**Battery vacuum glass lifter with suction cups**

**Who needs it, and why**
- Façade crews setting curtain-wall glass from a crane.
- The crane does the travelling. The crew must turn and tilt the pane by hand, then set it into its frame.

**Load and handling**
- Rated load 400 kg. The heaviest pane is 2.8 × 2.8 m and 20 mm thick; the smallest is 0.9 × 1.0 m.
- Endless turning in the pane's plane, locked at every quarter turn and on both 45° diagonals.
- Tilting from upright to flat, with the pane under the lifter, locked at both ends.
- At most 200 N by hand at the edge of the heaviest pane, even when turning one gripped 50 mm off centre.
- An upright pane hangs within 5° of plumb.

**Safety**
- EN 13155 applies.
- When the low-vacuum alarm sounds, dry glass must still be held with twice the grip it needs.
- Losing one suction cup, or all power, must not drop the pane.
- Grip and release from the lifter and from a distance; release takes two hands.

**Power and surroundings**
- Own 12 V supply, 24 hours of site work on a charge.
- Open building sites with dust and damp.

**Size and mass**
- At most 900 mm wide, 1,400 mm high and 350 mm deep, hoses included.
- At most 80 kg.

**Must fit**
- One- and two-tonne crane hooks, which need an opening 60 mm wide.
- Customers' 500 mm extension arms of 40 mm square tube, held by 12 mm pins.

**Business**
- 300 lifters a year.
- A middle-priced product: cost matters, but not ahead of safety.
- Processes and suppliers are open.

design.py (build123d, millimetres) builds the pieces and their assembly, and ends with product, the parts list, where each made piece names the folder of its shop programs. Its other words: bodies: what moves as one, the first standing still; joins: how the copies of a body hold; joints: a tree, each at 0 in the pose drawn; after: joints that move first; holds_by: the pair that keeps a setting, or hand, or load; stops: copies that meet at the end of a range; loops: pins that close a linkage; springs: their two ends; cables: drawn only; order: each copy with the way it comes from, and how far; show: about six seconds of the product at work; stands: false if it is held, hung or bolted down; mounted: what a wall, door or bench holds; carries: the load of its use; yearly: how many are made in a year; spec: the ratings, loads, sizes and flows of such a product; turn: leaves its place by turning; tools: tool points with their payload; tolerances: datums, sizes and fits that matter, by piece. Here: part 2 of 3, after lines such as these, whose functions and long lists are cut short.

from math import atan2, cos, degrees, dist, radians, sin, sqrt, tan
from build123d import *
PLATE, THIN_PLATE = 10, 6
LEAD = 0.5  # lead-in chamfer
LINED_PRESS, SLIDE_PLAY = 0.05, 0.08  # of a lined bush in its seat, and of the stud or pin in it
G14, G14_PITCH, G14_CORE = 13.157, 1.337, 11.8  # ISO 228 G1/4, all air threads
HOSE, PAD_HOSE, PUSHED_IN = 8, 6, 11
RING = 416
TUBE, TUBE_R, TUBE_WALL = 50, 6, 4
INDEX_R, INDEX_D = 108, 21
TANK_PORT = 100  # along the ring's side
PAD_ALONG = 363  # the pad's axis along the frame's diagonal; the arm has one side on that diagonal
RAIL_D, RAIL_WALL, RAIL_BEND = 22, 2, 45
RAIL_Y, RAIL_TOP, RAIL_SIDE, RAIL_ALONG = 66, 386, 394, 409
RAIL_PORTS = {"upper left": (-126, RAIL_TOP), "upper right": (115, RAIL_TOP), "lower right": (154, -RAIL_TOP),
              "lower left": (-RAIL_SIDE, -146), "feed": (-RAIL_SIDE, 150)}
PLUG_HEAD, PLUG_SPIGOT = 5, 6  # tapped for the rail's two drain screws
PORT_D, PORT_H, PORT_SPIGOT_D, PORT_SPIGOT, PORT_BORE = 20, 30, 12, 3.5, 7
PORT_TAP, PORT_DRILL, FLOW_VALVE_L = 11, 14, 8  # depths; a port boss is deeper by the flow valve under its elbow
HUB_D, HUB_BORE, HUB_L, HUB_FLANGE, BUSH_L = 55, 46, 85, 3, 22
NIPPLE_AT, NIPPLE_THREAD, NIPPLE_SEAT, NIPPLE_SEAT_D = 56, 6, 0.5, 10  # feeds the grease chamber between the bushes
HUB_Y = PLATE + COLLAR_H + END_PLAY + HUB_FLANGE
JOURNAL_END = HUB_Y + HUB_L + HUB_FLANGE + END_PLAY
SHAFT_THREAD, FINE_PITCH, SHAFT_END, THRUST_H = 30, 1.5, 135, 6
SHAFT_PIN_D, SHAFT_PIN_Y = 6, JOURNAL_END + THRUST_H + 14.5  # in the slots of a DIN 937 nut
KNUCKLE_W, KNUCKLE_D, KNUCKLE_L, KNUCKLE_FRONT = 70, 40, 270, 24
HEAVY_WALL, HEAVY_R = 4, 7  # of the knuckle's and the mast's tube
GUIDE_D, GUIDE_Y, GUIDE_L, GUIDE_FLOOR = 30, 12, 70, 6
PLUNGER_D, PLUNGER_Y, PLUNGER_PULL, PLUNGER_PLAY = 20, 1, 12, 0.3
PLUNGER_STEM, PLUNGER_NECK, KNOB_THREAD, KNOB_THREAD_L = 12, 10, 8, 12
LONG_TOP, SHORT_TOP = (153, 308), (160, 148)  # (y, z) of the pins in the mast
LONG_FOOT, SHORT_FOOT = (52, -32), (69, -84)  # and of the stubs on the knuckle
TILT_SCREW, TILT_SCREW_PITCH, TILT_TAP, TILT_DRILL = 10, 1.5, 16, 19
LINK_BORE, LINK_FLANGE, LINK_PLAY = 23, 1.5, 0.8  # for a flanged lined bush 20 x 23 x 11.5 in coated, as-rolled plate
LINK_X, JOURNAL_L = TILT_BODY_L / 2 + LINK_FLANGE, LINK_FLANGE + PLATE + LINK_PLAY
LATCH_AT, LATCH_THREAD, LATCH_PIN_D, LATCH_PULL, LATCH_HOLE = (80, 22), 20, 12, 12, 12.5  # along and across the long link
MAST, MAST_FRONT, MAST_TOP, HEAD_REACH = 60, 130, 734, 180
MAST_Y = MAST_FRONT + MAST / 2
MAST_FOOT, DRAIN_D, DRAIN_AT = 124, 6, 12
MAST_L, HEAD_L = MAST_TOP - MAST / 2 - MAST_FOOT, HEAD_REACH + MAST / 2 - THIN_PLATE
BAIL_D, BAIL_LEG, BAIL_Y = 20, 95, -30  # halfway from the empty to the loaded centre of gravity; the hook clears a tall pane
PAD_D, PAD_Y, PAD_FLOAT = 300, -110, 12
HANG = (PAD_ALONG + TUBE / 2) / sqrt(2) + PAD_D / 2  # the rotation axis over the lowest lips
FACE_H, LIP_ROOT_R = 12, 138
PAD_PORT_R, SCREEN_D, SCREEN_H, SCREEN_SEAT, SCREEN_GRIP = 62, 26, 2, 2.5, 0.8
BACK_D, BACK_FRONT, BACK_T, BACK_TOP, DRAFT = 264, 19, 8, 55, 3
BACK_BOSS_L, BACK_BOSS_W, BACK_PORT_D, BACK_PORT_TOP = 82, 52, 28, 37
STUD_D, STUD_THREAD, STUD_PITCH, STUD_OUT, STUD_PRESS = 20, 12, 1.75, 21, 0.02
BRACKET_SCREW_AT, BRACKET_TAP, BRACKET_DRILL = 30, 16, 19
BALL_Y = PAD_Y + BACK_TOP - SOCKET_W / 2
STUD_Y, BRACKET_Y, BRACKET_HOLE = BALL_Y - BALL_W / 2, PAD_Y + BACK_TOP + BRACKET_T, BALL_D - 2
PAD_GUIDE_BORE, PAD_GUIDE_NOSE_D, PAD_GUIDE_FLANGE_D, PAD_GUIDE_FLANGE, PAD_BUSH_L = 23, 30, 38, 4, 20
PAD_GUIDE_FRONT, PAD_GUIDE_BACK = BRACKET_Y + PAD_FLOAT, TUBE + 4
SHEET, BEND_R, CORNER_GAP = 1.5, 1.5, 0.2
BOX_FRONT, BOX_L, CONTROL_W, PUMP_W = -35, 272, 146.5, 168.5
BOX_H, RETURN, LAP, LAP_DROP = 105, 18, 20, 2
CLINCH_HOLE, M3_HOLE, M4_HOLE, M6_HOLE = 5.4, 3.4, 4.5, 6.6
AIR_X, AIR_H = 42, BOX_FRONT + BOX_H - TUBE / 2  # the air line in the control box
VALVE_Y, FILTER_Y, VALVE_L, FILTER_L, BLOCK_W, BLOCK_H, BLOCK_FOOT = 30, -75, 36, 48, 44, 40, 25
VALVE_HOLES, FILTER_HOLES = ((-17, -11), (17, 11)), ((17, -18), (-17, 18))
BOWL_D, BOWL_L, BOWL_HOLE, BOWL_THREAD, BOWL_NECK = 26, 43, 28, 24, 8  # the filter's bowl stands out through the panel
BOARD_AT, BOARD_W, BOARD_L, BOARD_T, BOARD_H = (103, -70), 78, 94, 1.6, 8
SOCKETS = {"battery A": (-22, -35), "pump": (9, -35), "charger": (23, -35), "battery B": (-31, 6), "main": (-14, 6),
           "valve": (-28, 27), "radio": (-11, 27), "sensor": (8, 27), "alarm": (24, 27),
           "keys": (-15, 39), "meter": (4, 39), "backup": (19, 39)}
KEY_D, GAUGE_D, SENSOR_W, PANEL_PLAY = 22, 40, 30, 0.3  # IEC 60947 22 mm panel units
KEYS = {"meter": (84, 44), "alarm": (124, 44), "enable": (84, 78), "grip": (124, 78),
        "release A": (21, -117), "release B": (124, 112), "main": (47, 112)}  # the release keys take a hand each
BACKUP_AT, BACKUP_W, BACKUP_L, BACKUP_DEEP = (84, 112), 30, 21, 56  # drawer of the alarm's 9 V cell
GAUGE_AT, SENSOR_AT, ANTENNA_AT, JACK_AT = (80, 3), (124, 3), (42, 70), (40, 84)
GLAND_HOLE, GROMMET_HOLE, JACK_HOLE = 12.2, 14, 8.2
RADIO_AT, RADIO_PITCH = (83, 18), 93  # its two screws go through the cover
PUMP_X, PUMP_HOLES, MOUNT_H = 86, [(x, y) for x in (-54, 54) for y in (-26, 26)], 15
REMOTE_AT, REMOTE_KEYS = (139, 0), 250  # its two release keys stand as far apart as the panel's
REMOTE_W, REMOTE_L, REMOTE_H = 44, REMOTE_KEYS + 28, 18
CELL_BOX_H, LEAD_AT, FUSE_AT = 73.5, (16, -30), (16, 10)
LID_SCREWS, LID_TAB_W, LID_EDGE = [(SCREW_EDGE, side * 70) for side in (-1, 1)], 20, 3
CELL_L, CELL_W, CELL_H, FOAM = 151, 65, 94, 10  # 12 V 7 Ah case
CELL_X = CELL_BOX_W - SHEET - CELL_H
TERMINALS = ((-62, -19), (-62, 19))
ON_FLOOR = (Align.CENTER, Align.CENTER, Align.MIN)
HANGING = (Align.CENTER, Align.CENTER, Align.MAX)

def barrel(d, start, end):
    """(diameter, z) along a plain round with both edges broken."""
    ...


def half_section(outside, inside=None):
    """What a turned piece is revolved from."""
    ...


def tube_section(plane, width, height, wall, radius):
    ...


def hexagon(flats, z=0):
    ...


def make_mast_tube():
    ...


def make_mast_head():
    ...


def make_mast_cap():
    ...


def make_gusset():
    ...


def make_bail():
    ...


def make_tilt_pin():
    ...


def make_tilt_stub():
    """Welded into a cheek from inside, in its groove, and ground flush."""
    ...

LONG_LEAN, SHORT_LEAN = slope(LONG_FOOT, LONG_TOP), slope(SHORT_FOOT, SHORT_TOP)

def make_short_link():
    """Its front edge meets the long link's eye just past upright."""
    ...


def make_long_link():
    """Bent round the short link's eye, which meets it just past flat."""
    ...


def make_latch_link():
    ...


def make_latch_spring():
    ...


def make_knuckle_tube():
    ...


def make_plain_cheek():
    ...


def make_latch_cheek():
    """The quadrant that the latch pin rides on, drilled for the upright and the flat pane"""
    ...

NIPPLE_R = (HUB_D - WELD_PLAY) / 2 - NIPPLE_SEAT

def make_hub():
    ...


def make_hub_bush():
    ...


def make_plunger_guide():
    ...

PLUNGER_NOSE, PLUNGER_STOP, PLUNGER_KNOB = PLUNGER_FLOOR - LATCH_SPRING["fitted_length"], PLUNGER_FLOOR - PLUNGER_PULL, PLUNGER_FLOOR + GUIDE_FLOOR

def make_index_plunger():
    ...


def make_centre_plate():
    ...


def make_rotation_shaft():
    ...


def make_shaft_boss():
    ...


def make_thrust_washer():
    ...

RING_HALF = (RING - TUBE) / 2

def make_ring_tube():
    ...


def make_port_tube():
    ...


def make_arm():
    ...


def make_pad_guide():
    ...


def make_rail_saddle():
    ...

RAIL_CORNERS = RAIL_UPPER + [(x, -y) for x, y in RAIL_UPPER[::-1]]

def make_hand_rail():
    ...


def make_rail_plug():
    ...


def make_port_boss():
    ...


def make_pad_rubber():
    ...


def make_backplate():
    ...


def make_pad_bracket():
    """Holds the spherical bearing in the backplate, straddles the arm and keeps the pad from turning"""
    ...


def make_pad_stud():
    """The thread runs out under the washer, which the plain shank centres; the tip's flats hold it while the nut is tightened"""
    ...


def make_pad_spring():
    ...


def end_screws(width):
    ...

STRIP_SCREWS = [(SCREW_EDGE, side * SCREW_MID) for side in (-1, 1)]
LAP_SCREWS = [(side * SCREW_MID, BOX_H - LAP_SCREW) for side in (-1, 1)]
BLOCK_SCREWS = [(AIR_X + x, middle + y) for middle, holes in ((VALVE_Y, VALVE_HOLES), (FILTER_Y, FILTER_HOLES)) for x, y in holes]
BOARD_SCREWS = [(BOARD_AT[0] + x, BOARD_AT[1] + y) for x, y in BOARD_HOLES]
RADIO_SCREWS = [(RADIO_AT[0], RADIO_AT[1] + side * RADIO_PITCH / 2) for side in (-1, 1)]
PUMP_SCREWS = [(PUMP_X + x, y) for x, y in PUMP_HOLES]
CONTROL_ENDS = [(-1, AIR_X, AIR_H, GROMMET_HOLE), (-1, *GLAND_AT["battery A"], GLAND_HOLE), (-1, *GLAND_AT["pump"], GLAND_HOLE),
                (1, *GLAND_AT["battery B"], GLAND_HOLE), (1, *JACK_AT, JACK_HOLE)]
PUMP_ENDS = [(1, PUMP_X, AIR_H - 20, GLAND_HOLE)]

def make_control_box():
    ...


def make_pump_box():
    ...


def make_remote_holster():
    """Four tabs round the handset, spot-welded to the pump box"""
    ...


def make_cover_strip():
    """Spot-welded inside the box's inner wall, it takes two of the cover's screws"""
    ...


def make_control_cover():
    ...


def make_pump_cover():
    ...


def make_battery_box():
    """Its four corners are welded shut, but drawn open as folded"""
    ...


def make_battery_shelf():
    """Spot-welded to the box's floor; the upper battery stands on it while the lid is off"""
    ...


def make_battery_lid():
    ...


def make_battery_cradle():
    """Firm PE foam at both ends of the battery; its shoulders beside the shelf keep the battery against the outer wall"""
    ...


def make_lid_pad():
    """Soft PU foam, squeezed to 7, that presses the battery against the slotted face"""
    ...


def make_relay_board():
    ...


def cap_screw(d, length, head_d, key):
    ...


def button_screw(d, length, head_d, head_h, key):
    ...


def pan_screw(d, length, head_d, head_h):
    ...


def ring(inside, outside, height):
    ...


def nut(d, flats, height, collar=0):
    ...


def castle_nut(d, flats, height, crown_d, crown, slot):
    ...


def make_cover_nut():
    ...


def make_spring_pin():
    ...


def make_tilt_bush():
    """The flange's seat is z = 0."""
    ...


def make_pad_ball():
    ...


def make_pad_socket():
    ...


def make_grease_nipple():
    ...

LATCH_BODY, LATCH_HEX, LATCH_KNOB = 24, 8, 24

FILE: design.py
def make_tilt_latch():
    with BuildPart() as part:
        revolve(half_section([(LATCH_THREAD - 2, 0), (LATCH_THREAD, 1), (LATCH_THREAD, LATCH_BODY)]))
        extrude(hexagon(22, LATCH_BODY), LATCH_HEX)
        Hole(LATCH_PIN_D / 2 + 0.03)
    return part.part


def make_latch_pin():
    """Pin and knob; the spring and the rest position are inside the unit"""
    foot = LATCH_BODY + LATCH_HEX
    with BuildPart() as part:
        revolve(half_section([(LATCH_PIN_D - 2, 1 - LATCH_PULL), (LATCH_PIN_D, 2 - LATCH_PULL), (LATCH_PIN_D, foot), (20, foot), (20, foot + LATCH_KNOB - 12),
                              (31, foot + LATCH_KNOB - 8), (31, foot + LATCH_KNOB - 3), (22, foot + LATCH_KNOB)]))
    return part.part


def make_ball_knob():
    with BuildPart() as part:
        with Locations((0, 0, 13)):
            Sphere(16)
        split(bisect_by=Plane.XY)
        Cylinder(KNOB_THREAD / 2, 15, align=ON_FLOOR, mode=Mode.SUBTRACT)
    return part.part


def make_tube_plug():
    """Its gripping ribs are drawn smooth"""
    with BuildPart() as part:
        with BuildSketch():
            RectangleRounded(KNUCKLE_W, KNUCKLE_D, HEAVY_R)
        extrude(amount=3)
        extrude(tube_section(Plane.XY, KNUCKLE_W - 2 * HEAVY_WALL, KNUCKLE_D - 2 * HEAVY_WALL, 2, HEAVY_R - HEAVY_WALL), -10)
    return part.part


# ---------------------------------------------------------------- bought: air

AIR_THREAD, ELBOW_H, ELBOW_L, FITTING_L, TEE_L, CHECK_L = 8, 16, 25, 18, 40, 42
TEE_BRANCHES, TEE_BRANCH_H = (12, 23), 16


def push_in(length, body_d=14):
    """Outside and passage of a G1/4 push-in fitting for the 8 mm hose."""
    return ([(G14, -AIR_THREAD), (G14, 0), (body_d, 0), (body_d, length - 3), (12, length - 3), (12, length)],
            [(6, -AIR_THREAD), (6, length - 12), (HOSE + 0.2, length - 12), (HOSE + 0.2, length)])


def elbow_fitting(height, hose=HOSE, plugged=0):
    """A union nut grips the hose. With a plugged second leg of that length it is a branch tee."""
    with BuildPart() as part:
        revolve(half_section([(G14, -AIR_THREAD), (G14, 0), (13, 0), (13, height + 6), (10, height + 7.5)]))
        extrude(hexagon(17), 5)
        union_nut = extrude(hexagon(hose + 6, 3), ELBOW_L - 13, mode=Mode.PRIVATE)
        with Locations(Plane.YZ * Pos(0, height)):
            Cylinder(hose / 2 + 2.2, ELBOW_L, align=ON_FLOOR)
            if plugged:
                Cylinder(hose / 2 + 3, plugged, align=HANGING)
            with Locations((0, 0, 8)):
                add(union_nut)
                Cylinder(hose / 2 + 0.1, ELBOW_L, align=ON_FLOOR, mode=Mode.SUBTRACT)
            Cylinder(2.8, ELBOW_L, align=ON_FLOOR, mode=Mode.SUBTRACT)
        with Locations((0, 0, height + 3.2)):
            Cylinder(3, 40, align=HANGING, mode=Mode.SUBTRACT)
    return part.part


def straight_fitting(length, body_d=14, branches=()):
    outside, inside = push_in(length, body_d)
    with BuildPart() as part:
        revolve(half_section(outside))
        extrude(hexagon(17), 5)
        for z in branches:
            with Locations(Plane.YZ * Pos(0, z)):
                Cylinder(4.5, TEE_BRANCH_H, align=ON_FLOOR)
                Cylinder(2.1, TEE_BRANCH_H, align=ON_FLOOR, mode=Mode.SUBTRACT)
        revolve(half_section(inside), mode=Mode.SUBTRACT)
    return part.part


def make_flow_valve():
    """A rush of air shuts it down to a 1.1 mm bleed: one open pad sounds the alarm, and the other three still hold; its ball is left out"""
    with BuildPart() as part:
        revolve(half_section(barrel(G14, -FLOW_VALVE_L, 0)))
        Hole(2.75)
        extrude(hexagon(6), -4, mode=Mode.SUBTRACT)
    return part.part


def make_drain_screw():
    with BuildPart() as part:
        revolve(half_section([(G14 - 1.5, -AIR_THREAD), (G14, 1 - AIR_THREAD), (G14, 0), (18, 0), (18, 2.5), (17, 3)]))
        extrude(hexagon(6, 3), -7, mode=Mode.SUBTRACT)
    return part.part


def make_coupler():
    """The two hoses that it joins are drawn as one"""
    with BuildPart() as part:
        revolve(half_section([(10, 0), (10, 4), (13, 4), (13, 11), (9, 12), (9, 16), (14, 17), (14, 34), (11, 35), (11, 42)],
                             [(PAD_HOSE + 0.2, 0), (PAD_HOSE + 0.2, 42)]))
    return part.part


def air_block(length, holes):
    """A body with a G1/4 port at each end and two screw holes."""
    with BuildPart() as part:
        Box(BLOCK_W, length, BLOCK_H, align=ON_FLOOR)
        with Locations(*holes):
            Hole(M4_HOLE / 2)
        with Locations(Plane.XZ * Pos(0, AIR_H - BLOCK_FOOT)):
            Cylinder(3, length, mode=Mode.SUBTRACT)
            with Locations((0, 0, length / 2), (0, 0, -length / 2)):
                Cylinder(G14 / 2, 22, mode=Mode.SUBTRACT)
    return part.part


COIL_H, COIL_L = 30, 17


def make_release_valve():
    with BuildPart() as part:
        add(air_block(VALVE_L, VALVE_HOLES))
        with Locations((0, 0, BLOCK_H)), GridLocations(0, COIL_L + 1, 1, 2):
            Box(22, COIL_L, COIL_H, align=ON_FLOOR)  # a coil each for grip and release
            Cylinder(5, COIL_H + 4, align=ON_FLOOR)
        with Locations(Plane.YZ.offset(BLOCK_W / 2) * Pos(-6, 30)):
            Cone(6, 4, 9, align=ON_FLOOR)  # silencer on the vent
    return part.part


def make_air_filter():
    with BuildPart() as part:
        add(air_block(FILTER_L, FILTER_HOLES))
        Cylinder(BOWL_THREAD / 2, BOWL_NECK + 2, align=ON_FLOOR, mode=Mode.SUBTRACT)
    return part.part


def make_filter_bowl():
    with BuildPart() as part:
        revolve(half_section([(BOWL_D - 8, -BOWL_L), (BOWL_D - 1, 4 - BOWL_L), (BOWL_D, 0), (BOWL_THREAD, 0), (BOWL_THREAD, BOWL_NECK)],
                             [(0, -BOWL_L), (0, 4 - BOWL_L), (BOWL_D - 10, 4 - BOWL_L), (BOWL_D - 7, 8 - BOWL_L), (BOWL_D - 7, BOWL_NECK)]))
    return part.part


def make_port_screen():
    with BuildPart() as part:
        Cylinder(SCREEN_D / 2, SCREEN_H, align=ON_FLOOR)
        Hole(0.8)
        for radius, count in ((4, 6), (8, 12)):
            with PolarLocations(radius, count):
                Hole(0.8)
    return part.part


PUMP_FOOT, PUMP_AXIS, PUMP_INLET, MOTOR_END = 3, BOX_H - MOUNT_H - AIR_H, (44, -36), 50


def make_vacuum_pump():
    """Stands on its foot plate; the motor lies along y."""
    with BuildPart() as part:
        with BuildSketch():
            RectangleRounded(126, 70, 8)
            with Locations(*PUMP_HOLES):
                Circle(M6_HOLE / 2, mode=Mode.SUBTRACT)
        extrude(amount=PUMP_FOOT)
        with Locations((0, 0, PUMP_FOOT)):
            Box(36, 60, 20, align=ON_FLOOR)  # saddle
        with Locations((0, 0, PUMP_AXIS - 3)):
            Cylinder(29, 2 * MOTOR_END, rotation=(90, 0, 0))  # motor
            with Locations((0, MOTOR_END, 0)):
                Cylinder(10, 10, rotation=(90, 0, 0))
            with Locations((0, -MOTOR_END - 28, 0)):
                Box(62, 56, 62)  # crankcase
                with Locations((-44, 0, 0)):
                    Box(26, 60, 60)  # diaphragm head
                with Locations(Plane.YZ.offset(-57)), GridLocations(46, 46, 2, 2):
                    Cylinder(4, 4, align=HANGING)
        with Locations(Plane.XZ.offset(-PUMP_INLET[1]) * Pos(-PUMP_INLET[0], PUMP_AXIS)):
            Cylinder(7, 13, align=ON_FLOOR)  # push-in inlet
            Cylinder(HOSE / 2 + 0.1, 12, align=ON_FLOOR, mode=Mode.SUBTRACT)
        with Locations(Plane.XZ.offset(MOTOR_END + 58) * Pos(-PUMP_INLET[0], PUMP_AXIS)):
            Cone(7, 5, 8, align=ON_FLOOR)  # exhaust silencer
    return part.part


def make_pump_mount():
    with BuildPart() as part:
        revolve(half_section([(18, 0), (18, 2), (16, MOUNT_H / 2), (18, MOUNT_H - 2), (18, MOUNT_H), (6, MOUNT_H), (6, MOUNT_H + 12)]))
        Cylinder(3, 8, align=ON_FLOOR, mode=Mode.SUBTRACT)
    return part.part


# ---------------------------------------------------------------- bought: electrics

KEY_DEEP, GAUGE_DEEP, SENSOR_DEEP, RADIO_L, RADIO_H, TAB_H = 30, 32, 30, 74, 20, 6


def panel_unit(cap_d, cap_h, knob=False, shroud=0):
    """A 22 mm unit: bezel over z = 0, thread and contact block below."""
    with BuildPart() as part:
        revolve(half_section([(19, -KEY_DEEP), (19, -12), (KEY_D, -12), (KEY_D, 0), (29, 0), (29, 5), (27, 7), (cap_d, 7), (cap_d, cap_h - 1), (cap_d - 2, cap_h)]))
        if knob:
            Box(5, cap_d, cap_h + 8, align=ON_FLOOR)
        if shroud:
            revolve(half_section([(29, 5), (29, shroud)], [(cap_d + 3, 5), (cap_d + 3, shroud)]))
    return part.part


def make_vacuum_gauge():
    with BuildPart() as part:
        revolve(half_section([(10, -GAUGE_DEEP), (10, -20), (GAUGE_D, -20), (GAUGE_D, 0), (46, 0), (46, 5), (44, 7), (38, 7), (38, 4)]))
        with Locations((0, 0, -GAUGE_DEEP)):
            Cylinder(2.1, 10, align=ON_FLOOR, mode=Mode.SUBTRACT)
        with BuildSketch(Plane.XY.offset(4)):
            with PolarLocations(16, 11, -45, 270, endpoint=True):
                Rectangle(3, 0.8)
            Polygon((-4, -1), (13, 0), (-4, 1), align=None)
        extrude(amount=0.6)
    return part.part


def make_vacuum_switch():
    with BuildPart() as part:
        Box(SENSOR_W + 4, SENSOR_W + 4, 6, align=ON_FLOOR)
        with BuildSketch():
            RectangleRounded(SENSOR_W, SENSOR_W, 1.5)
        extrude(amount=10 - SENSOR_DEEP)
        with BuildSketch(Plane.YZ):  # the panel adapter's two barbs
            Polygon((-SENSOR_W / 2 - 0.7, -SHEET), (-SENSOR_W / 2, -SHEET - 6), (SENSOR_W / 2, -SHEET - 6), (SENSOR_W / 2 + 0.7, -SHEET), align=None)
        extrude(amount=5, both=True)
        Cylinder(5, SENSOR_DEEP, align=HANGING)
        with Locations((0, 0, -SENSOR_DEEP)):
            Cylinder(2.1, 9, align=ON_FLOOR, mode=Mode.SUBTRACT)
        with Locations((0, 4, 6)):
            Box(26, 14, 1, mode=Mode.SUBTRACT)  # display
        with Locations((0, -10, 6)), GridLocations(9, 0, 3, 1):
            Cylinder(2.5, 2)
    return part.part


def make_backup_drawer():
    """The cell inside is left out"""
    with BuildPart() as part:
        Box(BACKUP_W + 5, BACKUP_L + 5, 3, align=ON_FLOOR)
        with BuildSketch():
            RectangleRounded(BACKUP_W, BACKUP_L, 1.5)
        extrude(amount=-BACKUP_DEEP)
        with BuildSketch(Plane.YZ):  # two barbs
            Polygon((-BACKUP_L / 2 - 0.7, -SHEET), (-BACKUP_L / 2, -SHEET - 6), (BACKUP_L / 2, -SHEET - 6), (BACKUP_L / 2 + 0.7, -SHEET), align=None)
        extrude(amount=5, both=True)
        with Locations((0, BACKUP_L / 2 - 3, 3)):
            Box(14, 3, 2, align=HANGING, mode=Mode.SUBTRACT)  # nail nick
    return part.part


def make_radio_receiver():
    with BuildPart() as part:
        with BuildSketch():
            RectangleRounded(44, RADIO_L, 3)
        extrude(amount=RADIO_H)
        with BuildSketch():
            SlotOverall(RADIO_PITCH + 12, 12, rotation=90)
            with GridLocations(0, RADIO_PITCH, 1, 2):
                Circle(M3_HOLE / 2, mode=Mode.SUBTRACT)
        extrude(amount=2)
    return part.part


ANTENNA_STUD, FUSE_DEEP = 12, 28


def make_antenna():
    with BuildPart() as part:
        revolve(half_section([(12, -ANTENNA_STUD), (12, 0), (46, 0), (44, 15)]))
        fillet(part.edges().sort_by(Axis.Z)[-1], 5)
    return part.part


def make_fuse_holder():
    with BuildPart() as part:
        revolve(half_section([(10, -FUSE_DEEP), (10, -10), (12, -10), (12, 0), (15, 0), (15, 3), (13, 3), (13, 11), (11, 12)]))
        with Locations((0, 0, 12)):
            Box(13, 1.2, 1.5, align=HANGING, mode=Mode.SUBTRACT)
    return part.part


MAGNET_D, MAGNET_H, MAGNETS = 20, 3, ((0, -90), (0, 90))


def make_remote_magnet():
    with BuildPart() as part:
        Cylinder(MAGNET_D / 2, MAGNET_H, align=ON_FLOOR)
    return part.part


def make_remote_control():
    """Its keys lie 3 mm down in wells, the two for release at opposite ends."""
    with BuildPart() as part:
        with BuildSketch():
            RectangleRounded(REMOTE_W, REMOTE_L, 9)
        extrude(amount=REMOTE_H)
        fillet(part.edges().group_by(Axis.Z)[-1], 3)
        with Locations((0, 0, REMOTE_H - 5)), GridLocations(0, REMOTE_KEYS / 3, 1, 4):
            Cylinder(9, 5, align=ON_FLOOR, mode=Mode.SUBTRACT)
            Cylinder(7, 2, align=ON_FLOOR)
        with Locations(*MAGNETS):
            Cylinder(MAGNET_D / 2 + 0.05, MAGNET_H, align=ON_FLOOR, mode=Mode.SUBTRACT)
    return part.part


def make_battery():
    """Lies on its side, terminals toward -x."""
    with BuildPart() as part:
        Box(CELL_H, CELL_L, CELL_W, align=(Align.MIN, Align.CENTER, Align.MIN))
        fillet(part.edges().filter_by(Axis.Y), 2)
        with Locations(*[(0, y, CELL_W / 2 + z) for y, z in TERMINALS]):
            Box(2 * TAB_H, 8, 4.8)
    return part.part


def make_cable_gland():
    with BuildPart() as part:
        revolve(half_section([(12, -8), (12, 5.5), (16.7, 5.5), (16.7, 16), (12, 22)]))
        extrude(hexagon(15), 3.5)
        Hole(2.6)
    return part.part


def make_grommet():
    with BuildPart() as part:
        revolve(half_section([(16, -SHEET - 2), (18, -SHEET), (GROMMET_HOLE, -SHEET), (GROMMET_HOLE, 0), (18, 0), (16, 2)],
                             [(HOSE + 0.2, -SHEET - 2), (HOSE + 0.2, 2)]))
    return part.part


def make_charge_socket():
    with BuildPart() as part:
        revolve(half_section([(6.5, -13), (6.5, -8), (8, -8), (8, 0), (10, 0), (10, 2)]))
        with Locations((0, 0, 2)):
            Cylinder(2.8, 9, align=HANGING, mode=Mode.SUBTRACT)
    return part.part


CLIP_H = 5


def make_cable_clip():
    with BuildPart() as part:
        Box(18, 18, 1.5, align=ON_FLOOR)
        with Locations((0, 0, CLIP_H)):
            Cylinder(4.2, 8, rotation=(0, 90, 0))
            Cylinder(2.6, 8, rotation=(0, 90, 0), mode=Mode.SUBTRACT)
    return part.part


# ---------------------------------------------------------------- places

X, Y, Z = Vector(1, 0, 0), Vector(0, 1, 0), Vector(0, 0, 1)
CENTRE = Pos(0, 0, HANG)


def at(x, y, z, up=Z, across=None):
    """A place with its z along up and its x along across."""
    up = Vector(up)
    return Plane((x, y, z), x_dir=across or (Y if abs(up.X) > 0.5 else X), z_dir=up).location


def spot(place, x=0, y=0, z=0):
    return (place * Pos(x, y, z)).position


def way(place, direction):
    return spot(place, *direction) - spot(place)


def upright(x, y, z):
    """For a plate that is drawn as seen from the side."""
    return CENTRE * at(x, y, z, X, Y)


def axial(x, y, z, back=1):
    """For a round piece that lies along the rotation axis."""
    return CENTRE * at(x, y, z, Y * back, X)


FLIP = Rot(180, 0, 0)
CORNERS = {"upper left": (-1, 1), "upper right": (1, 1), "lower left": (-1, -1), "lower right": (1, -1)}
ALONG = [Vector(x, 0, z) / sqrt(2) for x, z in CORNERS.values()]
ACROSS = [Vector(-x, 0, z) / sqrt(2) for x, z in CORNERS.values()]
PAD_AXES = [u * PAD_ALONG + v * (TUBE / 2) for u, v in zip(ALONG, ACROSS)]
ARMS = [CENTRE * at(*(p + Y * (TUBE / 2)), u.cross(v), u) for p, u, v in zip(PAD_AXES, ALONG, ACROSS)]
MOUNTS = [CENTRE * at(*p, Y, v) for p, v in zip(PAD_AXES, ACROSS)]
PADS = [mount * Pos(0, 0, PAD_Y) for mount in MOUNTS]
SADDLES = [CENTRE * at(*(p + u * (RAIL_ALONG - PAD_ALONG) + Y * TUBE), u.cross(Y), u) * Pos(0, 0, -PLATE / 2) for p, u in zip(PAD_AXES, ALONG)]
RING_SIDES = [CENTRE * at(*(out * RING_HALF + Y * (TUBE / 2)), Y, out.cross(Y)) for out in (Z, -Z, -X, X)]
RAIL = CENTRE * at(0, RAIL_Y, 0, -Y, X)
RAIL_ENDS = [RAIL * at(*RAIL_CORNERS[end], 0, (1, side, 0), Z) for end, side in ((0, -1), (-1, 1))]
CONTROL, PUMP_BOX = SIDE_BOXES = [CENTRE * at(side * RING / 2, BOX_FRONT + BOX_H, 0, -Y, X * side) for side in (-1, 1)]
CELL_BOXES = [CENTRE * at(0, BOX_FRONT, side * RING / 2, Y, Z * side) for side in (1, -1)]
LIDS = [box * Pos(0, 0, CELL_BOX_H + SHEET) * FLIP for box in CELL_BOXES]
PORTS = [RAIL * Pos(x, y, RAIL_D / 2) for x, y in RAIL_PORTS.values()] + [box * at(0, TANK_PORT, AIR_H, X, -Y) for box in SIDE_BOXES]
RAIL_ELBOWS = [port * Pos(0, 0, PORT_H) * Rot(0, 0, turn) for port, turn in zip(PORTS, (180, -50, 180, -18, 15))]
PAD_ELBOWS = [CENTRE * at(*(p + v * PAD_PORT_R + Y * (PAD_Y + BACK_PORT_TOP)), Y, out)
              for p, v, out in zip(PAD_AXES, ACROSS, (ALONG[0], -X, -ALONG[2], -Z))]
TANK_ELBOW, CHECK_VALVE = [port * Pos(0, 0, PORT_H) for port in PORTS[5:]]
ELBOWS = PAD_ELBOWS + RAIL_ELBOWS[:3]
FITTINGS = [CONTROL * at(AIR_X, middle + end * length / 2, AIR_H, Y * end, Z)
            for middle, length, end in ((VALVE_Y, VALVE_L, 1), (FILTER_Y, FILTER_L, 1), (FILTER_Y, FILTER_L, -1))]
TEE = CONTROL * at(AIR_X, VALVE_Y - VALVE_L / 2, AIR_H, -Y, Z)
COUPLER = RAIL_ELBOWS[3] * at(ELBOW_L + 20, 0, ELBOW_H, X)
PUMP = PUMP_BOX * Pos(PUMP_X, 0, BOX_H - MOUNT_H) * Rot(0, 180, 0)
HOLSTER = PUMP_BOX * Pos(*REMOTE_AT, 0) * Rot(0, 180, 0)
REMOTE = HOLSTER * Pos(0, 0, SHEET)
PANEL = {name: CONTROL * Pos(x, y, 0) * FLIP
         for name, (x, y) in {**KEYS, "gauge": GAUGE_AT, "sensor": SENSOR_AT, "antenna": ANTENNA_AT, "backup": BACKUP_AT}.items()}
HOSE_GROMMET, *CONTROL_GLANDS, JACK = [CONTROL * at(x, end * BOX_L / 2, z, Y * end) for end, x, z, _ in CONTROL_ENDS]
LID_GLANDS, FUSES = [[box * Pos(*hole, CELL_BOX_H + SHEET) for box in CELL_BOXES] for hole in (LEAD_AT, FUSE_AT)]
GLANDS = CONTROL_GLANDS + [PUMP_BOX * at(x, end * BOX_L / 2, z, Y * end) for end, x, z, _ in PUMP_ENDS] + LID_GLANDS
INSIDE = Pos(0, 0, -SHEET) * FLIP
# The outer face of the sheet at each clinch nut, and how far the screw's head stands off it
FIXINGS = [fixing for box, width in zip(SIDE_BOXES, (CONTROL_W, PUMP_W)) for fixing in (
    *[(box * Pos(x, y, BOX_H), SHEET) for x, y in end_screws(width) + STRIP_SCREWS], *[(box * at(width, y, z, X), SHEET + CORNER_GAP) for y, z in LAP_SCREWS])]
FIXINGS += [(box * Pos(x, y, CELL_BOX_H), SHEET) for box in CELL_BOXES for x, y in LID_SCREWS]
LANES = RING_HALF - 10, RING_HALF + 10
CLIPS = [axial(x, TUBE, z) for x, z in ((-120, LANES[0]), (120, LANES[0]), (-150, LANES[1]), (-120, -LANES[0]), (120, -LANES[0]))]
BALLS = [mount * Pos(0, 0, BALL_Y) for mount in MOUNTS]
LONG_LINKS, SHORT_LINKS = [[upright(x, *foot) * Rot(0, 0, lean) for x in (-LINK_X - PLATE, LINK_X)]
                           for foot, lean in ((LONG_FOOT, LONG_LEAN), (SHORT_FOOT, SHORT_LEAN))]
PIVOTS = [CENTRE * at(side * LINK_X, y, z, X * side) for side in (-1, 1) for y, z in (LONG_TOP, LONG_FOOT, SHORT_TOP, SHORT_FOOT)]
STUBS = [CENTRE * at(side * KNUCKLE_W / 2, y, z, X * side) for side in (-1, 1) for y, z in (LONG_FOOT, SHORT_FOOT)]
LATCH = LONG_LINKS[1] * Pos(LATCH_AT)
HUB_AT = CENTRE * at(0, HUB_Y, 0, Y, Z)
PLUNGER_SEAT = axial(0, PLUNGER_Y + PLUNGER_NOSE, -INDEX_R)
KNUCKLE_Y = KNUCKLE_FRONT + KNUCKLE_D / 2


if __name__ == "__main__":
    mast_cap, hub_bush, tube_plug = make_mast_cap(), make_hub_bush(), make_tube_plug()
    tilt_pin, tilt_stub, tilt_bush, short_link = make_tilt_pin(), make_tilt_stub(), make_tilt_bush(), make_short_link()
    tilt_washer, tilt_screw = ring(10.5, 30, 2.5), button_screw(TILT_SCREW, 16, 17.5, 5.5, 6)
    ring_tube, port_tube, arm, pad_guide = make_ring_tube(), make_port_tube(), make_arm(), make_pad_guide()
    rail_saddle, rail_plug, port_boss = make_rail_saddle(), make_rail_plug(), make_port_boss()
    pad_rubber, backplate, port_screen = make_pad_rubber(), make_backplate(), make_port_screen()
    pad_bracket, pad_stud, pad_spring = make_pad_bracket(), make_pad_stud(), make_pad_spring()
    pad_ball, pad_socket, flow_valve, drain_screw = make_pad_ball(), make_pad_socket(), make_flow_valve(), make_drain_screw()
    cover_strip, battery_box, battery_lid, battery = make_cover_strip(), make_battery_box(), make_battery_lid(), make_battery()
    battery_shelf, battery_cradle, lid_pad, pump_mount = make_battery_shelf(), make_battery_cradle(), make_lid_pad(), make_pump_mount()
    elbow, fitting, gland, clip = elbow_fitting(ELBOW_H, PAD_HOSE), straight_fitting(FITTING_L), make_cable_gland(), make_cable_clip()
    fuse_holder, release_key = make_fuse_holder(), panel_unit(22, 10, shroud=15)
    pad_bush, stud_washer, stud_nut = ring(STUD_D, PAD_GUIDE_BORE + LINED_PRESS, PAD_BUSH_L), ring(13, 37, 3), nut(STUD_THREAD, 18, 10.8, 3.6)
    cover_nut, cover_screw, bracket_screw = make_cover_nut(), pan_screw(4, 6, 8, 3.1), cap_screw(6, 16, 10, 5)
    board_post, board_screw = ring(3, 4.2, BOARD_H), pan_screw(3, 6, 5.6, 2.4)
    block_post, block_screw = ring(4, 7.1, BLOCK_FOOT), cap_screw(4, 50, 7, 3)
    pump_washer, pump_screw, pump_nut = ring(6.4, 12, 1.6), button_screw(6, 10, 10.5, 3.3, 4), nut(6, 10, 5.2, 1.8)
    radio_screw, radio_nut = button_screw(3, 8, 5.7, 1.65, 2), nut(3, 5.5, 2.4, 1.6)
    key_nut, gland_nut, magnet = nut(KEY_D, 26, 4), nut(12, 18, 6), make_remote_magnet()
    assembly = Compound(children=[
        CENTRE * Pos(0, MAST_Y, MAST_FOOT) * make_mast_tube(),  # Mast tube-1
        CENTRE * at(0, MAST_Y - HEAD_L, MAST_TOP - MAST / 2, Y, -X) * make_mast_head(),  # Mast head-1
        CENTRE * Pos(0, MAST_Y, MAST_FOOT - THIN_PLATE) * mast_cap,  # Mast cap-1
        axial(0, MAST_Y - HEAD_L, MAST_TOP - MAST / 2, -1) * mast_cap,  # Mast cap-2
        upright(-PLATE / 2, MAST_FRONT, MAST_TOP - MAST) * make_gusset(),  # Gusset-1
        axial(0, BAIL_Y, MAST_TOP - MAST, -1) * make_bail(),  # Bail-1
        *[upright(0, *pin) * tilt_pin for pin in (LONG_TOP, SHORT_TOP)],  # Tilt pin
        LONG_LINKS[0] * make_long_link(),  # Long link-1
        LONG_LINKS[1] * make_latch_link(),  # Latch link-1
        *[place * short_link for place in SHORT_LINKS],  # Short link
        *[pivot * tilt_bush for pivot in PIVOTS],  # Tilt bush
        *[pivot * Pos(0, 0, PLATE + LINK_PLAY) * tilt_washer for pivot in PIVOTS],  # Tilt washer
        *[pivot * Pos(0, 0, PLATE + LINK_PLAY + 2.5) * tilt_screw for pivot in PIVOTS],  # Tilt screw
        LATCH * make_tilt_latch(),  # Tilt latch-1
        LATCH * make_latch_pin(),  # Latch pin-1
        LATCH * Pos(0, 0, PLATE) * nut(LATCH_THREAD, 30, 10),  # Latch nut-1
        CENTRE * at(0, KNUCKLE_Y, 0, Y, Z) * make_knuckle_tube(),  # Knuckle tube-1
        HUB_AT * make_hub(),  # Hub-1
        HUB_AT * at(NIPPLE_R, 0, NIPPLE_AT, X) * make_grease_nipple(),  # Grease nipple-1
        axial(0, GUIDE_Y, -INDEX_R) * make_plunger_guide(),  # Plunger guide-1
        upright(-KNUCKLE_W / 2 - PLATE, *LONG_FOOT) * make_plain_cheek(),  # Plain cheek-1
        upright(KNUCKLE_W / 2, *LONG_FOOT) * make_latch_cheek(),  # Latch cheek-1
        *[place * tilt_stub for place in STUBS],  # Tilt stub
        *[axial(0, y, 0, back) * hub_bush for y, back in ((HUB_Y, 1), (HUB_Y + HUB_L, -1))],  # Hub bush
        *[CENTRE * at(0, KNUCKLE_Y, end * KNUCKLE_L / 2, Z * end) * tube_plug for end in (1, -1)],  # Tube plug
        axial(0, PLUNGER_Y, -INDEX_R) * make_index_plunger(),  # Index plunger-1
        PLUNGER_SEAT * make_latch_spring(),  # Latch spring-1
        axial(0, PLUNGER_Y + PLUNGER_KNOB, -INDEX_R) * make_ball_knob(),  # Ball knob-1
        axial(0, PLATE, 0, -1) * make_centre_plate(),  # Centre plate-1
        CENTRE * at(0, 0, 0, Y, Z) * make_rotation_shaft(),  # Rotation shaft-1
        axial(0, 0, 0, -1) * make_shaft_boss(),  # Shaft boss-1
        axial(0, JOURNAL_END, 0) * make_thrust_washer(),  # Thrust washer-1
        CENTRE * at(0, JOURNAL_END + THRUST_H, 0, Y, Z) * castle_nut(SHAFT_THREAD, 46, 18, 42, 7, 7),  # Shaft nut-1
        CENTRE * Pos(0, SHAFT_PIN_Y, 0) * make_spring_pin(),  # Spring pin-1
        *[side * ring_tube for side in RING_SIDES[:2]],  # Ring tube
        *[side * port_tube for side in RING_SIDES[2:]],  # Port tube
        *[place * arm for place in ARMS],  # Arm
        *[mount * pad_guide for mount in MOUNTS],  # Pad guide
        *[mount * Pos(0, 0, z) * pad_bush for z in (PAD_GUIDE_FRONT, PAD_GUIDE_BACK - PAD_BUSH_L) for mount in MOUNTS],  # Pad bush
        *[place * rail_saddle for place in SADDLES],  # Rail saddle
        RAIL * make_hand_rail(),  # Hand rail-1
        *[end * rail_plug for end in RAIL_ENDS],  # Rail plug
        *[end * Pos(0, 0, PLUG_HEAD) * drain_screw for end in RAIL_ENDS],  # Drain screw
        *[port * port_boss for port in PORTS],  # Port boss
        *[port * Pos(0, 0, PORT_H - AIR_THREAD - 1) * flow_valve for port in PORTS[:4]],  # Flow valve
        *[pad * pad_rubber for pad in PADS],  # Pad rubber
        *[pad * backplate for pad in PADS],  # Backplate

        *[pad * Pos(PAD_PORT_R, 0, FACE_H + SCREEN_SEAT - SCREEN_H) * port_screen for pad in PADS],  # Port screen
        *[pad * Pos(0, 0, BACK_TOP) * pad_bracket for pad in PADS],  # Pad bracket
        *[mount * Pos(0, side * BRACKET_SCREW_AT, BRACKET_Y) * bracket_screw for side in (-1, 1) for mount in MOUNTS],  # Bracket screw
        *[mount * Pos(0, 0, STUD_Y) * pad_stud for mount in MOUNTS],  # Pad stud
        *[place * pad_ball for place in BALLS],  # Pad ball
        *[place * pad_socket for place in BALLS],  # Pad socket
        *[mount * Pos(0, 0, BRACKET_Y) * pad_spring for mount in MOUNTS],  # Pad spring
        *[mount * Pos(0, 0, PAD_GUIDE_BACK) * stud_washer for mount in MOUNTS],  # Stud washer
        *[mount * Pos(0, 0, PAD_GUIDE_BACK + 3) * stud_nut for mount in MOUNTS],  # Stud nut
        *[place * elbow for place in ELBOWS],  # Elbow
        RAIL_ELBOWS[3] * elbow_fitting(ELBOW_H, PAD_HOSE, 16),  # Rail tee-1
        RAIL_ELBOWS[4] * elbow_fitting(ELBOW_H),  # Feed elbow-1
        TANK_ELBOW * elbow_fitting(AIR_X - PORT_H),  # Tank elbow-1
        COUPLER * make_coupler(),  # Coupler-1
        CONTROL * make_control_box(),  # Control box-1
        PUMP_BOX * make_pump_box(),  # Pump box-1
        *[box * Pos(0, 0, BOX_H - SHEET) * cover_strip for box in SIDE_BOXES],  # Cover strip
        CONTROL * Pos(0, 0, BOX_H) * make_control_cover(),  # Control cover-1
        PUMP_BOX * Pos(0, 0, BOX_H) * make_pump_cover(),  # Pump cover-1
        *[box * battery_box for box in CELL_BOXES],  # Battery box
        *[box * Pos(0, 0, 2 * SHEET) * FLIP * battery_shelf for box in CELL_BOXES],  # Battery shelf
        *[lid * battery_lid for lid in LIDS],  # Battery lid
        *[box * Pos(0, 0, SHEET) * battery_cradle for box in CELL_BOXES],  # Battery cradle
        *[lid * Pos(CELL_X + CELL_H / 2, 0, SHEET) * lid_pad for lid in LIDS],  # Lid pad
        *[box * Pos(CELL_X, 0, SHEET) * battery for box in CELL_BOXES],  # Battery
        *[face * INSIDE * cover_nut for face, _ in FIXINGS],  # Cover nut
        *[face * Pos(0, 0, off) * cover_screw for face, off in FIXINGS],  # Cover screw
        *[CONTROL * Pos(x, y, 0) * board_post for x, y in BOARD_SCREWS],  # Board post
        CONTROL * Pos(*BOARD_AT, BOARD_H) * make_relay_board(),  # Relay board-1
        *[CONTROL * Pos(x, y, BOARD_H + BOARD_T) * board_screw for x, y in BOARD_SCREWS],  # Board screw
        *[CONTROL * Pos(x, y, 0) * block_post for x, y in BLOCK_SCREWS],  # Valve post
        *[CONTROL * Pos(x, y, BLOCK_FOOT + BLOCK_H) * block_screw for x, y in BLOCK_SCREWS],  # Valve screw
        CONTROL * Pos(AIR_X, VALVE_Y, BLOCK_FOOT) * make_release_valve(),  # Release valve-1
        CONTROL * Pos(AIR_X, FILTER_Y, BLOCK_FOOT) * make_air_filter(),  # Air filter-1
        CONTROL * Pos(AIR_X, FILTER_Y, BLOCK_FOOT) * make_filter_bowl(),  # Filter bowl-1
        *[place * fitting for place in FITTINGS],  # Hose fitting
        TEE * straight_fitting(TEE_L, branches=TEE_BRANCHES),  # Sensor tee-1
        CHECK_VALVE * straight_fitting(CHECK_L, 16),  # Check valve-1
        PANEL["gauge"] * make_vacuum_gauge(),  # Vacuum gauge-1
        PANEL["gauge"] * INSIDE * ring(GAUGE_D, 46, 5),  # Gauge nut-1
        PANEL["sensor"] * make_vacuum_switch(),  # Vacuum switch-1
        PANEL["meter"] * panel_unit(26, 9),  # Charge meter-1
        PANEL["alarm"] * panel_unit(24, 15),  # Alarm-1
        PANEL["enable"] * panel_unit(22, 9, knob=True),  # Enable switch-1
        PANEL["main"] * panel_unit(22, 9, knob=True),  # Main switch-1
        PANEL["grip"] * panel_unit(22, 10),  # Grip key-1
        *[PANEL[name] * release_key for name in ("release A", "release B")],  # Release key
        *[PANEL[name] * INSIDE * key_nut for name in KEYS],  # Panel nut
        PANEL["backup"] * make_backup_drawer(),  # Backup cell-1
        JACK * make_charge_socket(),  # Charge socket-1
        JACK * INSIDE * nut(8, 13, 4),  # Socket nut-1
        CONTROL * Pos(*RADIO_AT, BOX_H) * FLIP * make_radio_receiver(),  # Radio receiver-1
        *[CONTROL * Pos(x, y, BOX_H + SHEET) * radio_screw for x, y in RADIO_SCREWS],  # Radio screw
        *[CONTROL * Pos(x, y, BOX_H - 2) * FLIP * radio_nut for x, y in RADIO_SCREWS],  # Radio nut
        PANEL["antenna"] * make_antenna(),  # Antenna-1
        *[place * fuse_holder for place in FUSES],  # Fuse holder
        *[place * INSIDE * gland_nut for place in (*FUSES, PANEL["antenna"])],  # Bulkhead nut
        HOLSTER * make_remote_holster(),  # Remote holster-1
        REMOTE * make_remote_control(),  # Remote control-1
        *[REMOTE * Pos(x, y) * magnet for x, y in MAGNETS],  # Remote magnet
        PUMP * make_vacuum_pump(),  # Vacuum pump-1
        *[PUMP_BOX * Pos(x, y, BOX_H) * FLIP * pump_mount for x, y in PUMP_SCREWS],  # Pump mount
        *[PUMP_BOX * Pos(x, y, BOX_H + SHEET) * pump_washer for x, y in PUMP_SCREWS],  # Pump washer
        *[PUMP_BOX * Pos(x, y, BOX_H + SHEET + 1.6) * pump_screw for x, y in PUMP_SCREWS],  # Pump screw
        *[PUMP * Pos(x, y, PUMP_FOOT) * pump_nut for x, y in PUMP_HOLES],  # Pump nut
        *[place * gland for place in GLANDS],  # Cable gland
        *[place * INSIDE * gland_nut for place in GLANDS],  # Gland nut
        HOSE_GROMMET * make_grommet(),  # Grommet-1
        *[place * clip for place in CLIPS],  # Cable clip
    ])


# ---------------------------------------------------------------- hoses and cables

def piped(d, *corners, bend=3.2):
    """(point, direction) along straights between the corners, with bends of so many diameters."""
    corners = [Vector(c) for c in corners]
    heads = [(b - a).normalized() for a, b in zip(corners, corners[1:])]
    run = [(corners[0], heads[0])]
    for corner, before, after in zip(corners[1:], heads, heads[1:]):
        back = bend * d * tan(radians(before.get_angle(after)) / 2)
        run += [(corner - before * back, before), (corner + after * back, after)]
    run.append((corners[-1], heads[-1]))
    return [run[0]] + [b for a, b in zip(run, run[1:]) if (b[0] - a[0]).length > 0.5]


def coiled(start, spoke, spine, turns, end):
    """(point, direction) along a spiral hose between two elbows; it is wound round a curved spine, from the side of spoke."""
    radius, steps = 3.5 * PAD_HOSE, round(6 * abs(turns))
    spine = Edge.make_spline([mouth(start, 2) - spoke * radius, *[world(*p) for p in spine]])

    def on(t):
        side = spine.tangent_at(t).cross(spoke).normalized()
        out = side.cross(spine.tangent_at(t))
        return spine.position_at(t) + (out * cos(radians(360 * turns * t)) + side * sin(radians(360 * turns * t))) * radius

    coil = [(on(k / steps), (on(min(k / steps + 0.001, 1)) - on(k / steps - 0.001)).normalized()) for k in range(2, steps + 1)]
    return [(mouth(start), way(start, X)), (mouth(start, 2), way(start, X)), *coil, (mouth(end, 2), -way(end, X)), (mouth(end), -way(end, X))]


def cable(d, finish, run, end="frame"):
    bodies = ["frame"] * (len(run) - 1) + [end]
    return {"d": d, "finish": finish, "through": [[body, list(p), list(heading)] for body, (p, heading) in zip(bodies, run)]}


def wire(d, *corners, finish="black rubber"):
    return cable(d, finish, piped(d, *corners))


def mouth(elbow, out=-PUSHED_IN):
    return spot(elbow, ELBOW_L + out, 0, ELBOW_H)


def world(x, y, z):
    return spot(CENTRE, x, y, z)


def socket(name, z=BOARD_H + BOARD_T):
    return spot(CONTROL, BOARD_AT[0] + SOCKETS[name][0], BOARD_AT[1] + SOCKETS[name][1], z)


def lug(name, z):
    return spot(PANEL[name], z=-z)


def loom(colours, plug, z, *corners, d=1.8, side=0):
    """Single wires side by side, up from a socket's pins to height z, then by corners in the control box."""
    x, y = BOARD_AT[0] + SOCKETS[plug][0] + side, BOARD_AT[1] + SOCKETS[plug][1]
    run = [(x, y, BOARD_H + BOARD_T), (x, y, z), *[(*corner, z)[:3] for corner in corners]]
    offsets = [(k - (len(colours) - 1) / 2) * (d + 1) for k in range(len(colours))]
    return [wire(d, *[spot(CONTROL, x + off, y, z + off * (0 < n < len(run) - 1)) for n, (x, y, z) in enumerate(run)], finish=f"{colour} plastic")
            for colour, off in zip(colours, offsets)]


def down_to(unit):
    return KEYS[unit], (*KEYS[unit], KEY_DEEP)


def battery_tails(box):
    """Plus goes through the fuse; both tails are long enough to lift the lid and the battery out."""
    (x, y), (_, fuse), top, side, tab = LEAD_AT, FUSE_AT, CELL_BOX_H + SHEET, 7, CELL_X - TAB_H
    (tab_y, plus), (_, minus) = [(along, SHEET + CELL_W / 2 + z) for along, z in TERMINALS]
    runs = [("red", (x, y + 1.2, top), (x, y + 1.2, 56), (x, fuse - 5, 56)),
            ("red", (x, fuse, top - FUSE_DEEP), (x, fuse, 36), (x, 66, 36), (x, 66, plus), (side, tab_y, plus), (tab, tab_y, plus)),
            ("black", (x, y - 1.2, top), (x, y - 1.2, 50), (side, -15, 44), (side, 50, 44), (side, 50, 28), (side, -78, 28), (side, -78, minus),
             (side, tab_y, minus), (tab, tab_y, minus))]
    return [wire(2, *[spot(box, *corner) for corner in corners], finish=f"{colour} plastic") for colour, *corners in runs]


PALE, PAIR = "#b9bab6 plastic", ("red", "black")
CLIP_Y, RADIO_Z = TUBE + CLIP_H, BOX_H - RADIO_H / 2
HOSES = [
    cable(PAD_HOSE, PALE, piped(PAD_HOSE, mouth(RAIL_ELBOWS[0]), mouth(RAIL_ELBOWS[0], 112), mouth(PAD_ELBOWS[0], 71), mouth(PAD_ELBOWS[0]), bend=5), "pad 1"),
    cable(PAD_HOSE, PALE, coiled(RAIL_ELBOWS[1], -way(RAIL_ELBOWS[1], Y), [(141, -37, 376), (106, -60, 386), (112, -74, 365), (117, -73, 345)], 2.5, PAD_ELBOWS[1]), "pad 2"),
    cable(PAD_HOSE, "#7a1616 plastic", piped(PAD_HOSE, mouth(RAIL_ELBOWS[3]), spot(COUPLER, z=60), world(-266, -18, -196),
                                             mouth(PAD_ELBOWS[2], 58) + Y * 25, mouth(PAD_ELBOWS[2], 18), mouth(PAD_ELBOWS[2])), "pad 3"),
    cable(PAD_HOSE, PALE, coiled(RAIL_ELBOWS[2], Y, [(126, -19, -407), (140, -14, -424), (164, -14, -428), (191, -32, -414)], -4.5, PAD_ELBOWS[3]), "pad 4"),
    cable(HOSE, "black rubber", piped(HOSE, mouth(RAIL_ELBOWS[4]), mouth(RAIL_ELBOWS[4], 42), world(-330, 26, 226), world(-390, 20, 226), world(-416, 16, 186),
                                      world(-404, 14, 142), world(-368, 12, 135), world(-300, 6, 176), spot(HOSE_GROMMET, z=42), spot(FITTINGS[2], z=FITTING_L - PUSHED_IN))),
    wire(HOSE, spot(FITTINGS[1], z=FITTING_L - PUSHED_IN), spot(TEE, z=TEE_L - PUSHED_IN)),
    wire(HOSE, spot(FITTINGS[0], z=FITTING_L - PUSHED_IN), spot(TANK_ELBOW, ELBOW_L - PUSHED_IN, 0, AIR_X - PORT_H)),
    wire(HOSE, spot(CHECK_VALVE, z=CHECK_L - PUSHED_IN), spot(PUMP, -PUMP_INLET[0], TANK_PORT, PUMP_AXIS), spot(PUMP, -PUMP_INLET[0], PUMP_INLET[1] - PUSHED_IN, PUMP_AXIS)),
    *[wire(4, spot(TEE, TEE_BRANCH_H - 8, 0, z), spot(TEE, top - AIR_H, 0, z), lug(unit, top), lug(unit, deep - 8), finish="blue plastic")
      for z, unit, deep, top in zip(TEE_BRANCHES, ("gauge", "sensor"), (GAUGE_DEEP, SENSOR_DEEP), (75, 80))],
]
# Supply: 12 V from two 7 Ah batteries, each through a T8 A fuse in its own lid and a two-core 1 mm2 cable, then through the main switch.
#   The charging socket, 2 A, feeds both batteries through a diode.
# Pump rail, 4 A, fuse F1 of 7.5 A: relay K1, two-core 1 mm2 cable along the top of the ring.
# Control rail, 0.6 A, fuse F2 of 2 A:
#   vacuum switch, 40 mA, four cores: output 1 runs the pump through K1 from -70 to -75 kPa; output 2 holds K3 in while the vacuum is better than
#     -67 kPa, where the pads have twice the grip that the upright pane needs
#   latching valve, two coils of 0.4 A, four cores; latching relay K2 follows it, and stops pump and warning once the pane is released
#   release: the enable key switch feeds both the two panel keys in series and the radio's contacts; they must stay closed for 2 s, with the alarm sounding
#   grip key: pulses the other coils of valve and K2      charge meter, 10 mA
#   radio receiver, 60 mA: five cores and the antenna's coax; three contacts in series release (one key, then two together), the fourth grips
# Warning rail, 20 mA, from the control rail or else the 9 V cell: in the grip state the alarm sounds whenever K3 drops, that is on low vacuum,
#   a broken sensor lead, a blown F2, batteries under 11 V, or with the main switch off.
# The main switch cuts pump and valve; without current the valve stays as it is, so a held pane stays held and a released one stays free.
WIRING = [
    wire(5, spot(LID_GLANDS[0]), spot(LID_GLANDS[0], z=46), world(-110, CLIP_Y, LANES[1]), world(-245, CLIP_Y, LANES[1]), spot(GLANDS[0], z=50),
         socket("battery A", AIR_H), socket("battery A")),
    wire(5, spot(LID_GLANDS[1]), spot(LID_GLANDS[1], z=48), world(90, CLIP_Y, -LANES[1]),
         *[world(x, CLIP_Y, z) for x, z in ((132, -LANES[1]), (132, -265), (166, -265), (166, -LANES[0]), (-235, -LANES[0]))],  # slack for the lid
         spot(GLANDS[2], z=LANES[0] - BOX_L / 2 + 5), spot(GLANDS[2], z=-36), spot(CONTROL, 70, 55, 68), spot(CONTROL, 70, -30, 68), socket("battery B", 68), socket("battery B")),
    wire(5, socket("pump"), socket("pump", AIR_H), spot(GLANDS[1], z=42), world(-290, CLIP_Y, LANES[0]), world(250, CLIP_Y, LANES[0]), spot(GLANDS[3], z=42),
         *[spot(PUMP_BOX, x, y, PUMP_ENDS[0][2])  # slack to lift the pump out on its cover
           for x, y in ((PUMP_X, 110), (154, 110), (154, -10), (120, -10), (120, 76), (PUMP_X, 76), (PUMP_X, MOTOR_END))]),
    *battery_tails(CELL_BOXES[0]), *battery_tails(CELL_BOXES[1]),
    *loom(("red", "red"), "main", 70, (96, -10), (96, 58), *down_to("main"), d=2.6),
    *loom(PAIR, "charger", 84, (134, -20), (134, 72), (JACK_AT[0], 92), (JACK_AT[0], BOX_L / 2 - 26), (JACK_AT[0], BOX_L / 2 - 13)),
    wire(4, socket("valve"), socket("valve", 46), *[spot(CONTROL, *corner) for corner in (
        (54, -38, 60), (AIR_X, -32, 88), (AIR_X, VALVE_Y - COIL_L - LEAD, 88))], finish="grey plastic"),
    wire(4, socket("sensor"), socket("sensor", 44), *[spot(CONTROL, SENSOR_AT[0], SENSOR_AT[1] - 11, z) for z in (44, SENSOR_DEEP - 10)], finish="grey plastic"),
    wire(4, socket("radio"), socket("radio", 60), spot(CONTROL, 110, -116, 60), spot(CONTROL, 97, -116, RADIO_Z),  # this and the coax have slack for the cover
         spot(CONTROL, 97, RADIO_AT[1] - RADIO_L / 2, RADIO_Z), finish="grey plastic"),
    wire(2.8, lug("antenna", ANTENNA_STUD), lug("antenna", 24), *[spot(CONTROL, *corner) for corner in (
        (22, ANTENNA_AT[1], 24), (22, ANTENNA_AT[1], RADIO_Z), (22, 112, RADIO_Z), (69, 112, RADIO_Z), (69, RADIO_AT[1] + RADIO_L / 2, RADIO_Z))]),
    *loom(PAIR, "meter", 39, *down_to("meter")),
    *loom(PAIR, "alarm", 44, (138, -26), (138, 20), *down_to("alarm")),
    *loom(PAIR, "backup", 64, (106, 15), (106, 80), BACKUP_AT, (*BACKUP_AT, BACKUP_DEEP)),
    *loom(("red", "red"), "keys", 77, *down_to("release A"), side=-7.5),
    *loom(("orange", "orange"), "keys", 45, (95, 10), (95, 55), *down_to("enable"), side=-2.5),
    *loom(("red", "red"), "keys", 57, (103, 10), (103, 80), *down_to("release B"), side=2.5),
    *loom(("green", "green"), "keys", 51, (111, 10), (111, 55), *down_to("grip"), side=7.5),
]


# ---------------------------------------------------------------- product

YELLOW, ZINC = "#e9b90b paint", "zinc steel"
S355, DC01 = "structural steel S355", "steel DC01"


def made(name, material, finish=YELLOW, **more):
    return {name: {"folder": name.lower().replace(" ", "_"), "material": material, "finish": finish, **more}}


def bought(name, what, finish=None, material=None, grams=None, *threads, **more):
    entry = {"bought": what, "finish": finish, "material": material, "grams": grams, "threads": list(threads), **more}
    return {name: {key: value for key, value in entry.items() if value}}


def thread(male, d, pitch, start, end):
    return {"male": male, "d": d, "pitch": pitch, "from": start if isinstance(start, list) else [0, 0, start], "to": end if isinstance(end, list) else [0, 0, end]}


def copies(name, *numbers):
    """Copies 1 to n, or from the first number to the second."""
    first, last = numbers if len(numbers) > 1 else (1, *numbers)
    return [f"{name}-{n}" for n in range(first, last + 1)]


def one(*names):
    return [f"{name}-1" for name in names]


def put(names, side=None, travel=60, **more):
    step = {"put": [names] if isinstance(names, str) else names, **more}
    return step if side is None else {**step, "from": [round(v, 6) for v in side], "travel": travel}


def group(name, side, travel, *steps):
    return [{"group": name, "steps": list(steps)}, put(f"@{name}", side, travel)]


def each(name, places, travel, first=1, side=Z):
    """One step a copy, each coming along its own axis."""
    return [put(f"{name}-{n}", way(place, side), travel) for n, place in enumerate(places, first)]


# Each G1/4 fitting seals with a captive ring under its hexagon, which is left out
AIR_STUD = thread(True, G14, G14_PITCH, 0, -AIR_THREAD)
VALVE_PORTS, FILTER_PORTS = [[thread(False, G14, G14_PITCH, *[[0, end * (length / 2 - deep), AIR_H - BLOCK_FOOT] for deep in (0, 11)]) for end in (-1, 1)]
                             for length in (VALVE_L, FILTER_L)]
KEY_THREAD = thread(True, KEY_D, 1, 0, -12)
PANEL_UNITS = [*one("Charge meter", "Alarm", "Enable switch", "Grip key"), *copies("Release key", 2), "Main switch-1"]
FOUR = range(1, 5)
LATCH_UNIT = "index plunger with rest position, hardened pin 12 x 12, M20x1.5"  # pulled and given a quarter turn, it stays out
BALL_UNIT = "spherical plain bearing GE 20 C, PTFE-lined, 20 x 35 x 16"
FILTER_UNIT = "vacuum filter and water trap G1/4, water-repellent 40 micron membrane, clear screw-on bowl"

# Screws and knobs that have no lock nut go in with threadlocker.
PIECES = {}
